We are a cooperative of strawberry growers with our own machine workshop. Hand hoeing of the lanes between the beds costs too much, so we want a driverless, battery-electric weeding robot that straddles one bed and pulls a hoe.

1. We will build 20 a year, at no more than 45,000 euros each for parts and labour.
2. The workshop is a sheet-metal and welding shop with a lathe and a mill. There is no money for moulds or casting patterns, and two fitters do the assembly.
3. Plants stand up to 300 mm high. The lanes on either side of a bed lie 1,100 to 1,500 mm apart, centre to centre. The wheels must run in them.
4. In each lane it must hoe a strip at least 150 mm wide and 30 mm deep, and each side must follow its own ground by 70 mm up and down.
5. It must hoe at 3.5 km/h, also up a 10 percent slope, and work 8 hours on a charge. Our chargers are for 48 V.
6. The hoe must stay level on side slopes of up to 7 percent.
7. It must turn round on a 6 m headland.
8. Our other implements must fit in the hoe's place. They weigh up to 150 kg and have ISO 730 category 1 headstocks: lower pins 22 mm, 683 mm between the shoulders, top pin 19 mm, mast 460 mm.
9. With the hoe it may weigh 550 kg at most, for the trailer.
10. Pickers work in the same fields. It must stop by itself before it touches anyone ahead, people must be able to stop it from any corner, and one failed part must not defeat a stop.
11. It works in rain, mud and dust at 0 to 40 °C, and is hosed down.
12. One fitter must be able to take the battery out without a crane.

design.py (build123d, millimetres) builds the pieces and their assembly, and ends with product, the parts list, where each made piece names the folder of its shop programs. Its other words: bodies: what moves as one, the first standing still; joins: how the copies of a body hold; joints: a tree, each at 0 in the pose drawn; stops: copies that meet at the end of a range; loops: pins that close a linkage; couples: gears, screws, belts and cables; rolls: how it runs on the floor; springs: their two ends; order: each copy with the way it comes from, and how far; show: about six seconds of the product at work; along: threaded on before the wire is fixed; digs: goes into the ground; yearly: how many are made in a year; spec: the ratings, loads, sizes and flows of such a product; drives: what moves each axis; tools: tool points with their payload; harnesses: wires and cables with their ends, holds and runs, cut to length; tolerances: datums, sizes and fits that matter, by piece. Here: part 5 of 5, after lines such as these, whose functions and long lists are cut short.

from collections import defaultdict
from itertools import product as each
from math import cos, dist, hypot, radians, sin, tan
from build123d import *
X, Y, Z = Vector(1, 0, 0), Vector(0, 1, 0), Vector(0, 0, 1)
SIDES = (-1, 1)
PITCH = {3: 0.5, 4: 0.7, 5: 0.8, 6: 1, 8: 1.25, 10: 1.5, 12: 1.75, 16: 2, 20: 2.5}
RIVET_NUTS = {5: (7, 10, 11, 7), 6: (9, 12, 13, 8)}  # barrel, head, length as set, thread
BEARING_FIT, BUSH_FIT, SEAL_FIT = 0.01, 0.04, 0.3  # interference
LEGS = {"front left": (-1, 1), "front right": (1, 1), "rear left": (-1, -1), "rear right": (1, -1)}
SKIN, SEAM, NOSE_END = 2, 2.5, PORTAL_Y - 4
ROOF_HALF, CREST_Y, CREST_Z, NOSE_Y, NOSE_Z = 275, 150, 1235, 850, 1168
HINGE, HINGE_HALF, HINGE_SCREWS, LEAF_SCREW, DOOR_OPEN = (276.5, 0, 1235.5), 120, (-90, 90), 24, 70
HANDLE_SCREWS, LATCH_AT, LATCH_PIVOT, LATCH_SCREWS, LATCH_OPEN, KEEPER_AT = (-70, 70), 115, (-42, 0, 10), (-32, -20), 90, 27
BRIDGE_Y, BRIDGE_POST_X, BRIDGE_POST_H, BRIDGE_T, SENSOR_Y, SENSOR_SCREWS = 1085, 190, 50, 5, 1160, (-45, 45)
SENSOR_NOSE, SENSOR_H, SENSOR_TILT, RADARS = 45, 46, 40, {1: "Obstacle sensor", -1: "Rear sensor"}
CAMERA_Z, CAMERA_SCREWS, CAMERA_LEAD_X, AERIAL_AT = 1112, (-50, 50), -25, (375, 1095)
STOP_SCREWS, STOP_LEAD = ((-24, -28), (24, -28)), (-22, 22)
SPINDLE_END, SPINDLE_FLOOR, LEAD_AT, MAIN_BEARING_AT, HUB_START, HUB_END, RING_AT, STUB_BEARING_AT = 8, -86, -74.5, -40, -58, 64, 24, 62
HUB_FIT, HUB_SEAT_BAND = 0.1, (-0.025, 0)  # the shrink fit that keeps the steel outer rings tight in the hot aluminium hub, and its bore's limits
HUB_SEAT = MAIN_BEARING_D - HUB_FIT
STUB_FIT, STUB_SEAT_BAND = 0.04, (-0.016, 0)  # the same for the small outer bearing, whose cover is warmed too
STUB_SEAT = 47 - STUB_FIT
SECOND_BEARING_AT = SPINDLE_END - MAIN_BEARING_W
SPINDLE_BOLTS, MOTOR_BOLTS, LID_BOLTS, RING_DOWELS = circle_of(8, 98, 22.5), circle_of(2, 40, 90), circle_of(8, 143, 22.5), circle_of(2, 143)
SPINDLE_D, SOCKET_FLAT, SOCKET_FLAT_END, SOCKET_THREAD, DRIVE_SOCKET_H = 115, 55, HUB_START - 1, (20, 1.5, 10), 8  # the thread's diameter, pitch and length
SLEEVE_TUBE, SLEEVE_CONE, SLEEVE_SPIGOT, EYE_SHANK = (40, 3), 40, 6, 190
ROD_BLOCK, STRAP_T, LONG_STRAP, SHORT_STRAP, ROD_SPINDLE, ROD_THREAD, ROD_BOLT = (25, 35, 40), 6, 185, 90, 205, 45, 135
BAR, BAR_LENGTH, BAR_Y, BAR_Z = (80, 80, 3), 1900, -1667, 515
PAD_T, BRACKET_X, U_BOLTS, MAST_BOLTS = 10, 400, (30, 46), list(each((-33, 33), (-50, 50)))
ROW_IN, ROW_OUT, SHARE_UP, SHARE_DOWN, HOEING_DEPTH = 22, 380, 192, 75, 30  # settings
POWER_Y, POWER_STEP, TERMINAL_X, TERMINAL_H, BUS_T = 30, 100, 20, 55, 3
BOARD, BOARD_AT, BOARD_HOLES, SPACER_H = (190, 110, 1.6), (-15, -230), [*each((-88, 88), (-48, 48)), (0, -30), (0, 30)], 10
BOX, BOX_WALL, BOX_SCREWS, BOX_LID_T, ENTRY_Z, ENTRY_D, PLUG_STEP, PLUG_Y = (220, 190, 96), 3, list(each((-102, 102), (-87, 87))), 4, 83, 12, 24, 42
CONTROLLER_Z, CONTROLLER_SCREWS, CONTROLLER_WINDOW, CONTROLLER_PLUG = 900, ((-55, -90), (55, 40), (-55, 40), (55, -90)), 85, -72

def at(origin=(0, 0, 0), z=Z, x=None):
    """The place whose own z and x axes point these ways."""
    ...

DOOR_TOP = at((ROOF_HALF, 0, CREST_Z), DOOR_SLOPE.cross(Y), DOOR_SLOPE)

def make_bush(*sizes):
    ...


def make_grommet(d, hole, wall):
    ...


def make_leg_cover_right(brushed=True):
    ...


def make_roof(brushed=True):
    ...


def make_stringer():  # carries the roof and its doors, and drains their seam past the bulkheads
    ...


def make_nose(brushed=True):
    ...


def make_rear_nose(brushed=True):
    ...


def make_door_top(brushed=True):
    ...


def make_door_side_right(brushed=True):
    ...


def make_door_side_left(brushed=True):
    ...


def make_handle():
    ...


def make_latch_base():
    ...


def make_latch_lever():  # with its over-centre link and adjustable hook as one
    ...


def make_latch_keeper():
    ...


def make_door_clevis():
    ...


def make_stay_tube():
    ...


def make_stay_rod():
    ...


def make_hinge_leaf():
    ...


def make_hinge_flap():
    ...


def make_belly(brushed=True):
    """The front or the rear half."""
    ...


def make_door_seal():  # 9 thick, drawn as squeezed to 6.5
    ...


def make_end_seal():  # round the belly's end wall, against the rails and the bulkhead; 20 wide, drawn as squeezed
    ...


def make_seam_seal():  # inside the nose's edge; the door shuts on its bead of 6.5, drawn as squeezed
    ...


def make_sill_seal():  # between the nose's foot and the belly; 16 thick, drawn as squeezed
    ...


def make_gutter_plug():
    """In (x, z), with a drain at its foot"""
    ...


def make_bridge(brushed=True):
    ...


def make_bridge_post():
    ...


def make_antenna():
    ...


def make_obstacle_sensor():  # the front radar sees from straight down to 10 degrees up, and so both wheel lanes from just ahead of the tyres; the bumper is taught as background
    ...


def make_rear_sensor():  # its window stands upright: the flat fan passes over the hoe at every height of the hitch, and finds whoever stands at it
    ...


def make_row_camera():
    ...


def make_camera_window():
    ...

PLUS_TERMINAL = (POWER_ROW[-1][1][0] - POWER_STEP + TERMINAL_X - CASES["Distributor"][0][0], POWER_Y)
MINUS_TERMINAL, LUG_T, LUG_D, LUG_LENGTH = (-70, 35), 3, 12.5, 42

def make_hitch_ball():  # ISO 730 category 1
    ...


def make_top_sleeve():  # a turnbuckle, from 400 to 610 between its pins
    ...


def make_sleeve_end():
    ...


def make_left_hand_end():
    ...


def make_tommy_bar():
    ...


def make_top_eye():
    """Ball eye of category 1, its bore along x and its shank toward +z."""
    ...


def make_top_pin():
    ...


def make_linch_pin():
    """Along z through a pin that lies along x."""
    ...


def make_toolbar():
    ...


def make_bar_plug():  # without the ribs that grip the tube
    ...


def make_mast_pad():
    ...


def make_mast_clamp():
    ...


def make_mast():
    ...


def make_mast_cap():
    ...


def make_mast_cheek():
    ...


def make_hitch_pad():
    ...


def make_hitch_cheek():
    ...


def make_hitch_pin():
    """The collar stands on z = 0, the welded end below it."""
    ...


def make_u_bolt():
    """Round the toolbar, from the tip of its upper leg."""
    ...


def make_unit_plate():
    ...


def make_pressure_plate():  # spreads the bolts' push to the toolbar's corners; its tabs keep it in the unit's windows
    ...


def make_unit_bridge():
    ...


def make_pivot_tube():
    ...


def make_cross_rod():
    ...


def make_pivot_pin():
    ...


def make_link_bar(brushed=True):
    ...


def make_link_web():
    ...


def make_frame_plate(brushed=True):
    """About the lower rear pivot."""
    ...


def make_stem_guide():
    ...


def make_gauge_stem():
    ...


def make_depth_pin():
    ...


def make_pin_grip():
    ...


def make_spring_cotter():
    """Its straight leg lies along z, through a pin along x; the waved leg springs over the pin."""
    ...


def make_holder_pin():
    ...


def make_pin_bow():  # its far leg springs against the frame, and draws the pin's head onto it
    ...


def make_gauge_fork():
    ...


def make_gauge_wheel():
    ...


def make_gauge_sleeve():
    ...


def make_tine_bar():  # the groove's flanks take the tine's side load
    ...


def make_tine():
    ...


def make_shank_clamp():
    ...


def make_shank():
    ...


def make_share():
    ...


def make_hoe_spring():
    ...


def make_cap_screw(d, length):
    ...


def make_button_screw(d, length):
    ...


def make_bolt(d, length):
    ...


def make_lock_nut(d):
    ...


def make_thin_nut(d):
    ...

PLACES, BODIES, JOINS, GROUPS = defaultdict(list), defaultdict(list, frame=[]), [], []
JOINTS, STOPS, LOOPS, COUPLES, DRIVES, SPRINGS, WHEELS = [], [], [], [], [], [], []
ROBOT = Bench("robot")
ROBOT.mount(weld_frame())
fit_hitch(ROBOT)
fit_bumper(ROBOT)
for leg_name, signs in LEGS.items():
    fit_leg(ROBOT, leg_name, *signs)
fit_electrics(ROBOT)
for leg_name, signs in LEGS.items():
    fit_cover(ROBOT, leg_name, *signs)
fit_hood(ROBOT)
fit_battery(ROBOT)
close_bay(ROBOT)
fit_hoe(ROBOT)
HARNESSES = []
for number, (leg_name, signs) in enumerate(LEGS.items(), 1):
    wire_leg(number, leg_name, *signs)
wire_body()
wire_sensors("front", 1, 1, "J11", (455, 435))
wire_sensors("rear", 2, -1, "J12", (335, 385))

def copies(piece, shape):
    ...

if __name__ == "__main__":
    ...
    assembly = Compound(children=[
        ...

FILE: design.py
        *copies("Cap screw M4x12", make_cap_screw(4, 12)),  # Cap screw M4x12

        *copies("Leg cover right", make_leg_cover_right()),  # Leg cover right
        *copies("Roof", make_roof()),  # Roof
        *copies("Stringer", make_stringer()),  # Stringer
        *copies("Nose", make_nose()),  # Nose
        *copies("Rear nose", make_rear_nose()),  # Rear nose
        *copies("Gutter plug", make_gutter_plug()),  # Gutter plug
        *copies("Seam seal", make_seam_seal()),  # Seam seal
        *copies("Sill seal", make_sill_seal()),  # Sill seal
        *copies("Roof grommet", make_grommet(11, 18, SKIN)),  # Roof grommet
        *copies("Bridge post", make_bridge_post()),  # Bridge post
        *copies("Bridge", make_bridge()),  # Bridge
        *copies("Antenna", make_antenna()),  # Antenna
        *copies("Obstacle sensor", make_obstacle_sensor()),  # Obstacle sensor
        *copies("Rear sensor", make_rear_sensor()),  # Rear sensor
        *copies("Button screw M5x16", make_button_screw(5, 16)),  # Button screw M5x16
        *copies("Cap screw M8x70", make_cap_screw(8, 70)),  # Cap screw M8x70
        *copies("Row camera", make_row_camera()),  # Row camera
        *copies("Camera window", make_camera_window()),  # Camera window
        *copies("Door top", make_door_top()),  # Door top
        *copies("Door side left", make_door_side_left()),  # Door side left
        *copies("Door clevis", make_door_clevis()),  # Door clevis
        *copies("Handle", make_handle()),  # Handle
        *copies("Latch keeper", make_latch_keeper()),  # Latch keeper
        *copies("Button screw M4x8", make_button_screw(4, 8)),  # Button screw M4x8
        *copies("Hinge leaf", make_hinge_leaf()),  # Hinge leaf
        *copies("Hinge flap", make_hinge_flap()),  # Hinge flap
        *copies("Button screw M5x8", make_button_screw(5, 8)),  # Button screw M5x8
        *copies("Stay tube", make_stay_tube()),  # Stay tube
        *copies("Stay rod", make_stay_rod()),  # Stay rod
        *copies("Latch base", make_latch_base()),  # Latch base
        *copies("Latch lever", make_latch_lever()),  # Latch lever
        *copies("Door side right", make_door_side_right()),  # Door side right
        *copies("Belly", make_belly()),  # Belly
        *copies("Door seal", make_door_seal()),  # Door seal
        *copies("End seal", make_end_seal()),  # End seal
        *copies("Button screw M6x16", make_button_screw(6, 16)),  # Button screw M6x16
        *copies("Hitch pad", make_hitch_pad()),  # Hitch pad
        *copies("Hitch cheek", make_hitch_cheek()),  # Hitch cheek
        *copies("Hitch pin", make_hitch_pin()),  # Hitch pin
        *copies("Hitch ball", make_hitch_ball()),  # Hitch ball
        *copies("Linch pin", make_linch_pin()),  # Linch pin
        *copies("Mast", make_mast()),  # Mast
        *copies("Mast pad", make_mast_pad()),  # Mast pad
        *copies("Mast cap", make_mast_cap()),  # Mast cap
        *copies("Mast cheek", make_mast_cheek()),  # Mast cheek
        *copies("Toolbar", make_toolbar()),  # Toolbar
        *copies("Mast clamp", make_mast_clamp()),  # Mast clamp
        *copies("Bolt M10x100", make_bolt(10, 100)),  # Bolt M10x100
        *copies("Unit plate", make_unit_plate()),  # Unit plate
        *copies("Unit bridge", make_unit_bridge()),  # Unit bridge
        *copies("Pressure plate", make_pressure_plate()),  # Pressure plate
        *copies("Cross rod", make_cross_rod()),  # Cross rod
        *copies("Pivot tube", make_pivot_tube()),  # Pivot tube
        *copies("Pivot bush", make_bush(16, 20 + BUSH_FIT, 15, 26, 1.7)),  # Pivot bush
        *copies("Link web", make_link_web()),  # Link web
        *copies("Link bar", make_link_bar()),  # Link bar
        *copies("Pivot pin", make_pivot_pin()),  # Pivot pin
        *copies("Hoe spring", make_hoe_spring()),  # Hoe spring
        *copies("Frame plate", make_frame_plate()),  # Frame plate
        *copies("Stem guide", make_stem_guide()),  # Stem guide
        *copies("Tine bar", make_tine_bar()),  # Tine bar
        *copies("Gauge stem", make_gauge_stem()),  # Gauge stem
        *copies("Gauge fork", make_gauge_fork()),  # Gauge fork
        *copies("Gauge sleeve", make_gauge_sleeve()),  # Gauge sleeve
        *copies("Gauge wheel", make_gauge_wheel()),  # Gauge wheel
        *copies("Bolt M12x110", make_bolt(12, 110)),  # Bolt M12x110
        *copies("Lock nut M12", make_lock_nut(12)),  # Lock nut M12
        *copies("Depth pin", make_depth_pin()),  # Depth pin
        *copies("Pin grip", make_pin_grip()),  # Pin grip
        *copies("Spring cotter", make_spring_cotter()),  # Spring cotter
        *copies("Holder pin", make_holder_pin()),  # Holder pin
        *copies("Pin bow", make_pin_bow()),  # Pin bow
        *copies("Shank", make_shank()),  # Shank
        *copies("Share", make_share()),  # Share
        *copies("Tine", make_tine()),  # Tine
        *copies("Shank clamp", make_shank_clamp()),  # Shank clamp
        *copies("Bolt M8x25", make_bolt(8, 25)),  # Bolt M8x25
        *copies("Thin nut M10", make_thin_nut(10)),  # Thin nut M10
        *copies("Bolt M12x30", make_bolt(12, 30)),  # Bolt M12x30
        *copies("Thin nut M12", make_thin_nut(12)),  # Thin nut M12
        *copies("Bar plug", make_bar_plug()),  # Bar plug
        *copies("U-bolt", make_u_bolt()),  # U-bolt
        *copies("Top sleeve", make_top_sleeve()),  # Top sleeve
        *copies("Sleeve end", make_sleeve_end()),  # Sleeve end
        *copies("Left-hand end", make_left_hand_end()),  # Left-hand end
        *copies("Tommy bar", make_tommy_bar()),  # Tommy bar
        *copies("Left-hand eye", make_top_eye()),  # Left-hand eye
        *copies("Left-hand nut", make_thin_nut(20)),  # Left-hand nut
        *copies("Top eye", make_top_eye()),  # Top eye
        *copies("Thin nut M20", make_thin_nut(20)),  # Thin nut M20
        *copies("Top pin", make_top_pin()),  # Top pin
    ])

# Pieces: material and finish, or what is bought

S235, S355, ALLOY_STEEL, STAINLESS = "mild steel S235", "structural steel S355", "alloy steel 42CrMo4", "stainless steel 304"
A5052, A6061, A6063 = "aluminium 5052-H32", "aluminium 6061-T6", "aluminium 6063-T6"
BLACK, WHITE, BLUE, TEMPERED = "#17191d paint", "#e6e9ee paint", "#1230b0 paint", "#3a3a3e paint"
ZINC, CHROME, BRIGHT, ANODISED = "zinc steel", "chrome", "stainless steel", "black anodised"
STANDARDS = {"Cap screw": "ISO4762", "Button screw": "ISO7380", "Countersunk screw": "ISO10642", "Bolt": "ISO4017", "Lock nut": "ISO7040", "Thin nut": "ISO4035", "Clip": "DIN6799", "Dowel": "ISO2338"}

MADE = {
    (S355, BLACK): ["Cross beam", "Rail", "Cheek", "Hitch plate", "Mullion rib", "Rail gusset", "Top lug", "Fork leg", "Fork gusset", "Ram lug", "Ram lever", "Arm",
        "Guide tube", "Guide foot", "Guide top", "Head plate right", "Head plate left", "Fork crown", "Link shaft", "Link journal", "Hanger", "Lower link",
        "Stabiliser lug", "Top plate", "Lift arm", "Lift hub"],
    (S235, BLACK): ["Front portal", "Hoop", "Clevis"],
    (A6063, BLACK): ["Bumper side", "Bumper corner", "Bumper front"],
    (A5052, BLACK): ["Bumper flange", "Leg cover right", "Leg cover left", "Leg cap", "Bridge", "Bulkhead"],
    (S355, ZINC): ["Nut plate", "Hitch pin", "Mast clamp", "Hitch pad", "Hitch cheek", "Long strap", "Short strap", "Rod block", "Left-hand block", "Top sleeve",
        "Sleeve end", "Left-hand end", "Lashing eye", "Pressure plate", "Shank clamp", "Shank"],
    ("phosphor bronze", "bronze"): ["Column bush", "Rod bush"],
    ("steel C45", ZINC): ["Clevis pin", "Rod pin", "Pivot pin", "Top pin", "Stub axle", "Rod spindle", "Depth pin"],
    ("steel DC01", BLACK): ["Rim"],
    (A6061, ANODISED): ["Bearing housing", "Spindle", "Hub", "Hub cover", "Bearing sleeve"],
    (A5052, "aluminium"): ["Battery tray", "Cable rail", "Cable bracket", "Battery strap", "Electrics tray"],
    (S355, CHROME): ["Column", "Column flange", "Torque rod"],
    (A6063, WHITE): ["Door clevis"],
    (A5052, WHITE): ["Roof", "Stringer", "Nose", "Rear nose", "Door top", "Door side right", "Door side left", "Belly"],
    (A6061, BLACK): ["Bridge post"],
    (A6061, "aluminium"): ["Tray post"],
    ("copper", "copper"): ["Bus link"],
    ("FR4", "green plastic"): ["Safety board"],
    (ALLOY_STEEL, BLACK): ["Rockshaft"],
    (STAINLESS, BRIGHT): ["Eye boss", "Hoe spring"],
    (S235, ZINC): ["Tommy bar", "Nut rib"],
    (S355, BLUE): ["Toolbar", "Mast pad", "Mast", "Mast cap", "Mast cheek", "Unit plate", "Link web", "Frame plate", "Stem guide", "Unit bridge", "Pivot tube",
        "Cross rod", "Link bar", "Tine bar"],
    (S235, BLUE): ["Gauge stem", "Gauge fork"],
    (ALLOY_STEEL, TEMPERED): ["Tine"],
    ("wear steel 450 HB", TEMPERED): ["Share"],
    ("foam", "black rubber"): ["Bulkhead seal", "Gutter plug"],
}


def female(d, places, depth, pitch=None, outside=False):
    return [{"male": outside, "d": d, "pitch": pitch or PITCH[d], "from": place.position, "to": (place * Pos(0, 0, -depth)).position} for place in places]


def male(d, places, depth, pitch=None):
    return female(d, places, depth, pitch, outside=True)


def from_below(spots, z=0):
    return [at((*spot, z), -Z) for spot in spots]


def bought(name, *parts):
    """One bought unit; each part is (piece, material, finish, grams) and perhaps its threads."""
    return {piece: {"bought": name, "material": material, "finish": finish, "grams": grams} | ({"threads": threads[0]} if threads else {}) for piece, material, finish, grams, *threads in parts}


STEEL, CAST, NBR, EPDM = ("steel", "steel"), ("aluminium", "black paint"), ("rubber NBR", "black rubber"), ("rubber EPDM", "black rubber")
NYLON, BRONZE, ALLOY = ("PA6-GF30", "black plastic"), ("sintered bronze", "bronze"), ("aluminium", "aluminium")
TERMINALS = female(8, [at((s * TERMINAL_X, 0, TERMINAL_H)) for s in SIDES], 12)
BOUGHT = [  # a unit that names no standard has the sizes and mounting of its class, not of one maker's catalogue
    bought("brushless motor 48 V 700 W 3000 rpm with spring brake, release thread and absolute encoder, RS-485", ("Drive stator", "steel", "copper", 1100), ("Drive encoder", *NYLON, 70),
           ("Drive brake", *STEEL, 550, female(5, from_below(MOTOR_BOLTS, SPINDLE_FLOOR), 12)), ("Drive rotor", *STEEL, 480)),
    bought("panel socket M23, 9 pins, power contacts 28 A 630 V, screened, with M20x1.5 thread and O-ring, IP67",
           ("Drive socket", "brass", "nickel", 45, male(SOCKET_THREAD[0], [at()], SOCKET_THREAD[2], SOCKET_THREAD[1])), ("Socket O-ring", *NBR, 0.2)),
    bought("planetary reducer set 45:1, two stages, 180 Nm, with flanged ring", ("Hub carrier", *STEEL, 1800), ("Hub sun", *STEEL, 60), ("Hub ring", *STEEL, 1150)),
    bought("ball bearing 61822-2RS 110x140x16, clearance C4", ("Main bearing inner", *STEEL, 280), ("Main bearing outer", *STEEL, 320)),  # the hub's shrink fit takes up the wide clearance
    bought("self-aligning barrel roller bearing 20204 20x47x14, clearance C4", ("Stub bearing inner", *STEEL, 36), ("Stub bearing outer", *STEEL, 78)),
    bought("cassette seal 115x145x12 NBR, with its own steel sleeve and dirt lips", ("Hub seal", *NBR, 190)),
    bought("cassette seal 28x47x7 NBR, with its own steel sleeve and dirt lips", ("Stub seal", *NBR, 22)),
    {"Hub snap ring": {"bought": "snap ring SB 140 for bores, 2.5 thick", "material": "spring steel", "finish": "blackened steel", "grams": 40, "flexible": True}},
    bought("O-ring 128x2 NBR", ("Hub O-ring", *NBR, 2)),
    bought("O-ring 120x2 NBR", ("Cover O-ring", *NBR, 2)),
    bought("lugged tyre 4.00-8 with tube and angled valve", ("Tyre", "rubber NR", "#242424 rubber", 2600), ("Tyre valve", "brass", "nickel", 15)),
    bought("split cable grip 9x16x12", ("Crown grip", *EPDM, 2)),
    bought("wiper ring 40x50x5 NBR", ("Column wiper", *NBR, 5)),
    bought("grease nipple DIN 71412 A M6", ("Grease nipple", "steel", ZINC, 3, male(6, [at()], 5.5))),
    bought("self-adhesive slide strip PA6 50x3", ("Slide strip", "PA6", "black plastic", 63)),
    bought("self-adhesive laminated shim PET 50x6, peels in layers of 0.1", ("Slide shim", "PET", "black plastic", 94)),
    bought("thick washer DIN 7349 13x30x6", ("Clamp washer", "steel", ZINC, 27)),
    bought("flanged bush 20x25x10", ("Hanger bush", *BRONZE, 18)),
    bought("flanged bush 16x20x17", ("Pivot bush", *BRONZE, 15)),
    bought("taper roller bearing 32007 35x62x18", ("Taper bearing cone", *STEEL, 140), ("Taper bearing cup", *STEEL, 85)),
    bought("lip seal 40x62x6 NBR", ("Column seal", *NBR, 18)),
    bought("self-adhesive cable tie mount 28x28", ("Tie mount", *NYLON, 2)),
    bought("cushioned twin saddle clamp 14 and 9", ("Saddle clamp", *NYLON, 24)),
    bought("emergency stop button in box, two NC contacts, IP67", ("Stop box", "PC", "black plastic", 110, female(4, from_below(STOP_SCREWS), 11)),
           ("Stop lid", "PC", "#f0c24a plastic", 50), ("Stop button", "PC", "#c8282a plastic", 40)),
    bought("shaft nut KMK 7 M35x1.5 with locking insert", ("Locknut", *STEEL, 65, female(35, [at((0, 0, 9))], 9, 1.5))),
    bought("parallel key DIN 6885 A 8x7x56", ("Key", *STEEL, 24)),
    bought("servo motor 48 V 400 W with brake and worm gearbox 100:1, hollow shaft 30", ("Worm case", *CAST, 1700), ("Worm wheel", "bronze", "bronze", 1200),
           ("Steering motor", *CAST, 1000), ("Steering brake", *ALLOY, 350), ("Steering rotor", *STEEL, 650)),
    bought("absolute hollow-shaft encoder 30 with slit clamp collar, CAN, 24 V", ("Column encoder", *ALLOY, 70), ("Encoder ring", *STEEL, 35)),
    bought("gripping grommet 9x14x2", ("Column grommet", *EPDM, 1)),
    bought("membrane grommet 12x25x2.5", ("Bulkhead grommet", *EPDM, 4)),
    bought("membrane grommet 6.5x12x3", ("Entry grommet", *EPDM, 1)),
    bought("membrane grommet 8x12x3", ("Wide grommet", *EPDM, 1)),
    bought("gripping grommet 5x12x2", ("Portal grommet", *EPDM, 1)),
    bought("gripping grommet 5x25x2.5", ("Edge grommet", *EPDM, 4)),
    bought("blind grommet 25x2.5", ("Blind grommet", *EPDM, 4)),
    bought("push-in membrane grommet 11x18x8", ("Roof grommet", *EPDM, 2)),
    bought("electric linear actuator 48 V 150 W 6000 N, stroke 120, self-locking, with end switches, feedback and Deutsch DT socket, IP66", ("Level cylinder", *CAST, 1500), ("Level rod", "steel", "blackened steel", 300)),
    bought("electric linear actuator 48 V 10 kN, stroke 150, self-locking, with CAN driver and end switches, IP66", ("Hitch cylinder", *CAST, 4800), ("Hitch ram", "stainless steel", BRIGHT, 1100)),
    bought("plain pillow block 30 with bronze bush", ("Pillow block", "cast iron", "black paint", 600)),
    bought("slit clamp collar 30x54x15", ("Shaft collar", "steel", "blackened steel", 175)),
    bought("split plain bearing block 30 with bronze shells", ("Split block", "cast iron", "black paint", 530), ("Split cap", "cast iron", "black paint", 280)),
    bought("weld-on quick hook ISO 11001-3 category 1, with sprung latch", ("Link hook", "steel", BLACK, 1200), ("Hook latch", "steel", ZINC, 45)),
    bought("side stabiliser: turnbuckle M16 with lock nuts and forks for 10 mm pins, 400 to 480 long, 15 kN",
           ("Stabiliser sleeve", "steel", ZINC, 510), ("Stabiliser fork", "steel", ZINC, 250), ("Stabiliser nut", "steel", ZINC, 19)),
    bought("spacer sleeve 10.5x25x15", ("Lashing spacer", "steel", ZINC, 47)),
    bought("lower link ball category 1, 22.4x44x35", ("Hitch ball", "steel", ZINC, 220)),
    bought("panel charging socket M25, 60 V 30 A, with cap", ("Charge socket", "PA6-GF30", "grey plastic", 70, male(25, [at()], 20, 1.5))),
    bought("whip aerial 868 MHz with M10 stud", ("Radio aerial", "ASA", "black plastic", 25, male(10, [at()], 10))),
    bought("push button 22 mm, one NO contact, M8 socket, IP67", ("Reset button", "PC", "grey plastic", 30, male(22, [at()], 30, 1.5))),
    bought("flashing sounder 22 mm, 24 V 1 W, M8 socket, IP67", ("Sounder", "PC", "grey plastic", 30, male(22, [at()], 30, 1.5))),
    bought("locknut M22x1.5", ("Panel nut", *NYLON, 2, female(22, [at((0, 0, 5))], 5, 1.5))),
    bought("mitred safety edge 25x72 on a self-adhesive carrier, two NC contact chains, IP67", ("Safety edge", *EPDM, 800)),
    bought("junction box 220x190x100 with gasket and 14 entries, IP66", ("Board box", "PC", "light grey plastic", 450, female(4, [at((*spot, BOX[2])) for spot in BOX_SCREWS], 10)),
           ("Box lid", "PC", "light grey plastic", 190)),
    bought("insulating boot for an M8 cable lug", ("Lug boot", *EPDM, 8)),
    bought("insulating shroud for an M8 bus link, 60 between holes", ("Link cover", *EPDM, 9)),
    bought("self-adhesive slide strip PA6 20x5", ("Battery slide", "PA6", "black plastic", 88)),
    bought("self-adhesive foam strip 30x5", ("Strap pad", "foam", "black rubber", 15)),
    *[bought(f"countersunk blind rivet nut M{d}", (f"Rivet nut M{d}", "steel", ZINC, d - 3, female(d, from_below([(0, 0)], -length), thread))) for d, (*_, length, thread) in RIVET_NUTS.items()],
    bought("crimp cable lug DIN 46235 35 mm2 M8", ("Cable lug", "copper", "nickel", 28)),
    bought("locknut M25x1.5", ("Socket nut", "brass", "nickel", 15, female(25, [at((0, 0, 6))], 6, 1.5))),
    bought("fuse 100 A 80 V in closed holder", ("Main fuse", *NYLON, 180, TERMINALS[:1] + male(8, from_below([(TERMINAL_X, 0)], TERMINAL_H), 14))),
    bought("battery isolator switch 200 A 60 V, with a branch fused at 10 A", ("Isolator", "PA6-GF30", "red plastic", 260, TERMINALS), ("Branch fuse", *NYLON, 15)),
    bought("contactor 150 A 80 V, coil 24 V 4 W, with precharge and mirror contact", ("Contactor", *NYLON, 400, TERMINALS)),
    bought("fused power distributor 48 V, 4 x 25 A, 15 A",
           ("Distributor", *NYLON, 800, female(8, [at((*PLUS_TERMINAL, TERMINAL_H))], 12) + male(8, from_below([MINUS_TERMINAL], TERMINAL_H), 14))),
    bought("DC converter 48 V to 24 V 300 W with input fuse and current limit", ("Converter", *ALLOY, 900)),
    bought("passively cooled navigation computer 24 V 40 W, CAN, Ethernet with power, USB, all on M12, IP67", ("Computer", *CAST, 1700)),
    bought("two-antenna RTK receiver with inertial unit, USB on M12, IP67", ("Satellite receiver", *ALLOY, 380)),
    bought("safety radio remote receiver 24 V with two stop contacts and a start contact, CAN", ("Radio receiver", "PC", "grey plastic", 300)),
    bought("three-channel motor controller 48 V, 40 A + 20 A + 5 A peak, brake outputs fed only from their own 24 V input, CAN, IP67", ("Controller", *CAST, 1500, female(5, from_below(CONTROLLER_SCREWS), 10))),
    bought("hexagon spacer M3x10, male and female", ("Board spacer", "brass", "nickel", 2, female(3, [at((0, 0, SPACER_H))], 7) + male(3, [at()], 6))),
    bought("LiFePO4 battery 51.2 V 130 Ah with grips, management, protection, thermistors and a charging port fused at 25 A",
           ("Battery", "aluminium", "dark grey paint", 60000), ("Battery terminal", "brass", "nickel", 38, male(8, from_below([(0, 0)]), 14))),
    bought("self-adhesive foam seal 10x9", ("Door seal", "foam", "black rubber", 15)),
    bought("self-adhesive foam seal 20x9", ("End seal", "foam", "black rubber", 20)),
    bought("self-adhesive foam seal 16x16", ("Sill seal", "foam", "black rubber", 4)),
    bought("self-adhesive P-profile seal 29x6.5", ("Seam seal", "foam", "black rubber", 6)),
    bought("multi-band satellite antenna with M16 stud", ("Antenna", "ASA", "light grey plastic", 220, male(16, [at()], 16))),
    *[bought(f"safety radar 24 V 4 W, PL d, field {field}, two stop contacts, CAN, IP67", (RADARS[sy], *NYLON, 330, female(5, [at((x, 0, 0)) for x in SENSOR_SCREWS], 13)))
      for sy, field in ((1, "120 x 100 degrees and 5 m"), (-1, "120 x 20 degrees from 0.7 to 5 m"))],
    bought("stereo row camera, Ethernet with power, IP67", ("Row camera", "aluminium", "grey paint", 480, female(5, from_below([(x, 0) for x in CAMERA_SCREWS]), 10)), ("Camera window", "glass", "black plastic", 20)),
    bought("bridge handle 140, M5", ("Handle", *NYLON, 60, female(5, from_below([(s, 0) for s in HANDLE_SCREWS]), 12))),
    bought("adjustable draw latch with keeper, 500 N", ("Latch base", "stainless steel", BRIGHT, 25, female(4, from_below([(x, 0) for x in LATCH_SCREWS]), 6)),
           ("Latch lever", "stainless steel", BRIGHT, 35), ("Latch keeper", "stainless steel", BRIGHT, 7, female(4, [at(z=-Z)], 9))),
    bought("telescopic lid stay 420 long, self-locking when open, 400 N", ("Stay tube", "stainless steel", BRIGHT, 160), ("Stay rod", "stainless steel", BRIGHT, 130)),
    bought("flap hinge 240 long, white", ("Hinge leaf", "stainless steel", WHITE, 260, female(5, [Pos(-Vector(HINGE)) * Pos(ROOF_HALF - LEAF_SCREW, y, CREST_Z) for y in HINGE_SCREWS], 5)),
           ("Hinge flap", "stainless steel", WHITE, 240, female(5, [Pos(-Vector(HINGE)) * DOOR_TOP * Pos(LEAF_SCREW, y) for y in HINGE_SCREWS], 5))),
    bought("linch pin DIN 11023 6x42, with spring clip", ("Linch pin", "spring steel", ZINC, 18)),
    bought("tube linch pin 8x110, with spring clip", ("Holder pin", "steel", ZINC, 50), ("Pin bow", "spring steel", ZINC, 15)),
    {"Spring cotter": {"bought": "spring cotter clip DIN 11024 2x40", "material": "spring steel", "finish": ZINC, "grams": 2, "flexible": True}},
    bought("push-on grip 8x80", ("Pin grip", "PVC", "grey plastic", 30)),
    bought("top link ball eye, category 1, M20", ("Top eye", "steel", ZINC, 680, male(20, [at((0, 0, EYE_SHANK))], EYE_SHANK - 35))),
    bought("top link ball eye, category 1, M20 left-hand", ("Left-hand eye", "steel", ZINC, 680, male(20, [at((0, 0, EYE_SHANK))], EYE_SHANK - 35))),
    bought("thin nut M20 left-hand", ("Left-hand nut", "steel", ZINC, 38, female(20, [at((0, 0, 10))], 10))),
    bought("thin nut M16 left-hand", ("Left-hand nut M16", "steel", ZINC, 20, female(16, [at((0, 0, 8))], 8))),
    bought("square U-bolt M12 for 80 mm tube", ("U-bolt", "steel", ZINC, 280, male(12, [at((0, 0, z), Y) for z in (0, -2 * U_BOLTS[1])], 35))),
    bought("ribbed tube plug 80x80", ("Bar plug", "HDPE", "black plastic", 35)),
    bought("gauge wheel 200x70 with ball bearings", ("Gauge wheel", "rubber NR", "#55524c rubber", 1300), ("Gauge sleeve", *STEEL, 140)),
]
PIECES = {piece: {"folder": piece.lower().replace(" ", "_").replace("-", "_"), "material": material, "finish": finish} for (material, finish), pieces in MADE.items() for piece in pieces}
PIECES["Rod block"]["threads"] = PIECES["Left-hand block"]["threads"] = female(16, [at((0, 0, ROD_BLOCK[2] / 2))], ROD_BLOCK[2])
PIECES["Sleeve end"]["threads"] = PIECES["Left-hand end"]["threads"] = female(20, [at((0, 0, SLEEVE_CONE))], SLEEVE_CONE + SLEEVE_SPIGOT)
PIECES["Rod spindle"]["threads"] = male(16, [at((0, 0, s * ROD_SPINDLE / 2), Z * s) for s in SIDES], ROD_SPINDLE / 2 - ROD_THREAD)
PIECES |= {piece: {"bought": f"{standard} {piece.split()[-1]}", "finish": ZINC} for kind, standard in STANDARDS.items() for piece in PLACES if piece.rpartition(" ")[0] == kind}
PIECES |= {piece: entry for unit in BOUGHT for piece, entry in unit.items()}


def legs(axis, front_left, front_right, rear_left, rear_right):
    return {f"{leg} {axis}": value for leg, value in zip(LEGS, (front_left, front_right, rear_left, rear_right))}


product = {
    "name": "Autonomous field weeding robot with hoe",
    "yearly": 20,
    "pieces": PIECES,
    "tolerances": {"Hub": {"features": [{"at": (HUB_SEAT / 2, 0, SECOND_BEARING_AT), "size": HUB_SEAT_BAND, "ra": 1.6}]},
                   "Hub cover": {"features": [{"at": (STUB_SEAT / 2, 0, STUB_BEARING_AT + 7), "size": STUB_SEAT_BAND, "ra": 1.6}]}},
    "bodies": BODIES,
    "joins": JOINS,
    "joints": JOINTS,
    "stops": STOPS,
    "loops": LOOPS,
    "couples": COUPLES,
    "drives": DRIVES,
    "springs": SPRINGS,
    "harnesses": HARNESSES,
    "rolls": {"along": Y, "wheels": WHEELS},
    "digs": ["Share-1", "Share-2", "Shank-1", "Shank-2"],
    "tools": [{"on": "Toolbar-1", "at": (0, BAR_Y, BAR_Z), "payload_kg": 150}],  # the heaviest implement, which takes the hoe's place
    "order": GROUPS + ROBOT.steps,
    "show": [
        {"move": {"left share depth": HOEING_DEPTH, "right share depth": HOEING_DEPTH}, "seconds": 0.4},
        {"move": {"roll": 1000}, "seconds": 1.4, "steady": True},
        {"move": {"roll": 2200, "hitch": 60, "left parallelogram": -18, "right parallelogram": -18, **legs("level", 26, 26, 26, 26)}, "seconds": 3.8, "steady": True},
        {"move": {"hitch": 76, "left parallelogram": -28, "right parallelogram": -28, **legs("level", 33, 33, 33, 33), **legs("steering", -58, 58, 58, -58)}, "seconds": 1, "steady": True},
        {"move": {"hitch": 92, **legs("level", 40, 40, 40, 40), **legs("steering", 0, 0, 0, 0)}, "seconds": 1, "steady": True},
    ],
    "spec": {"grams": 430000, "volts": 48, "run_hours": 8},
}
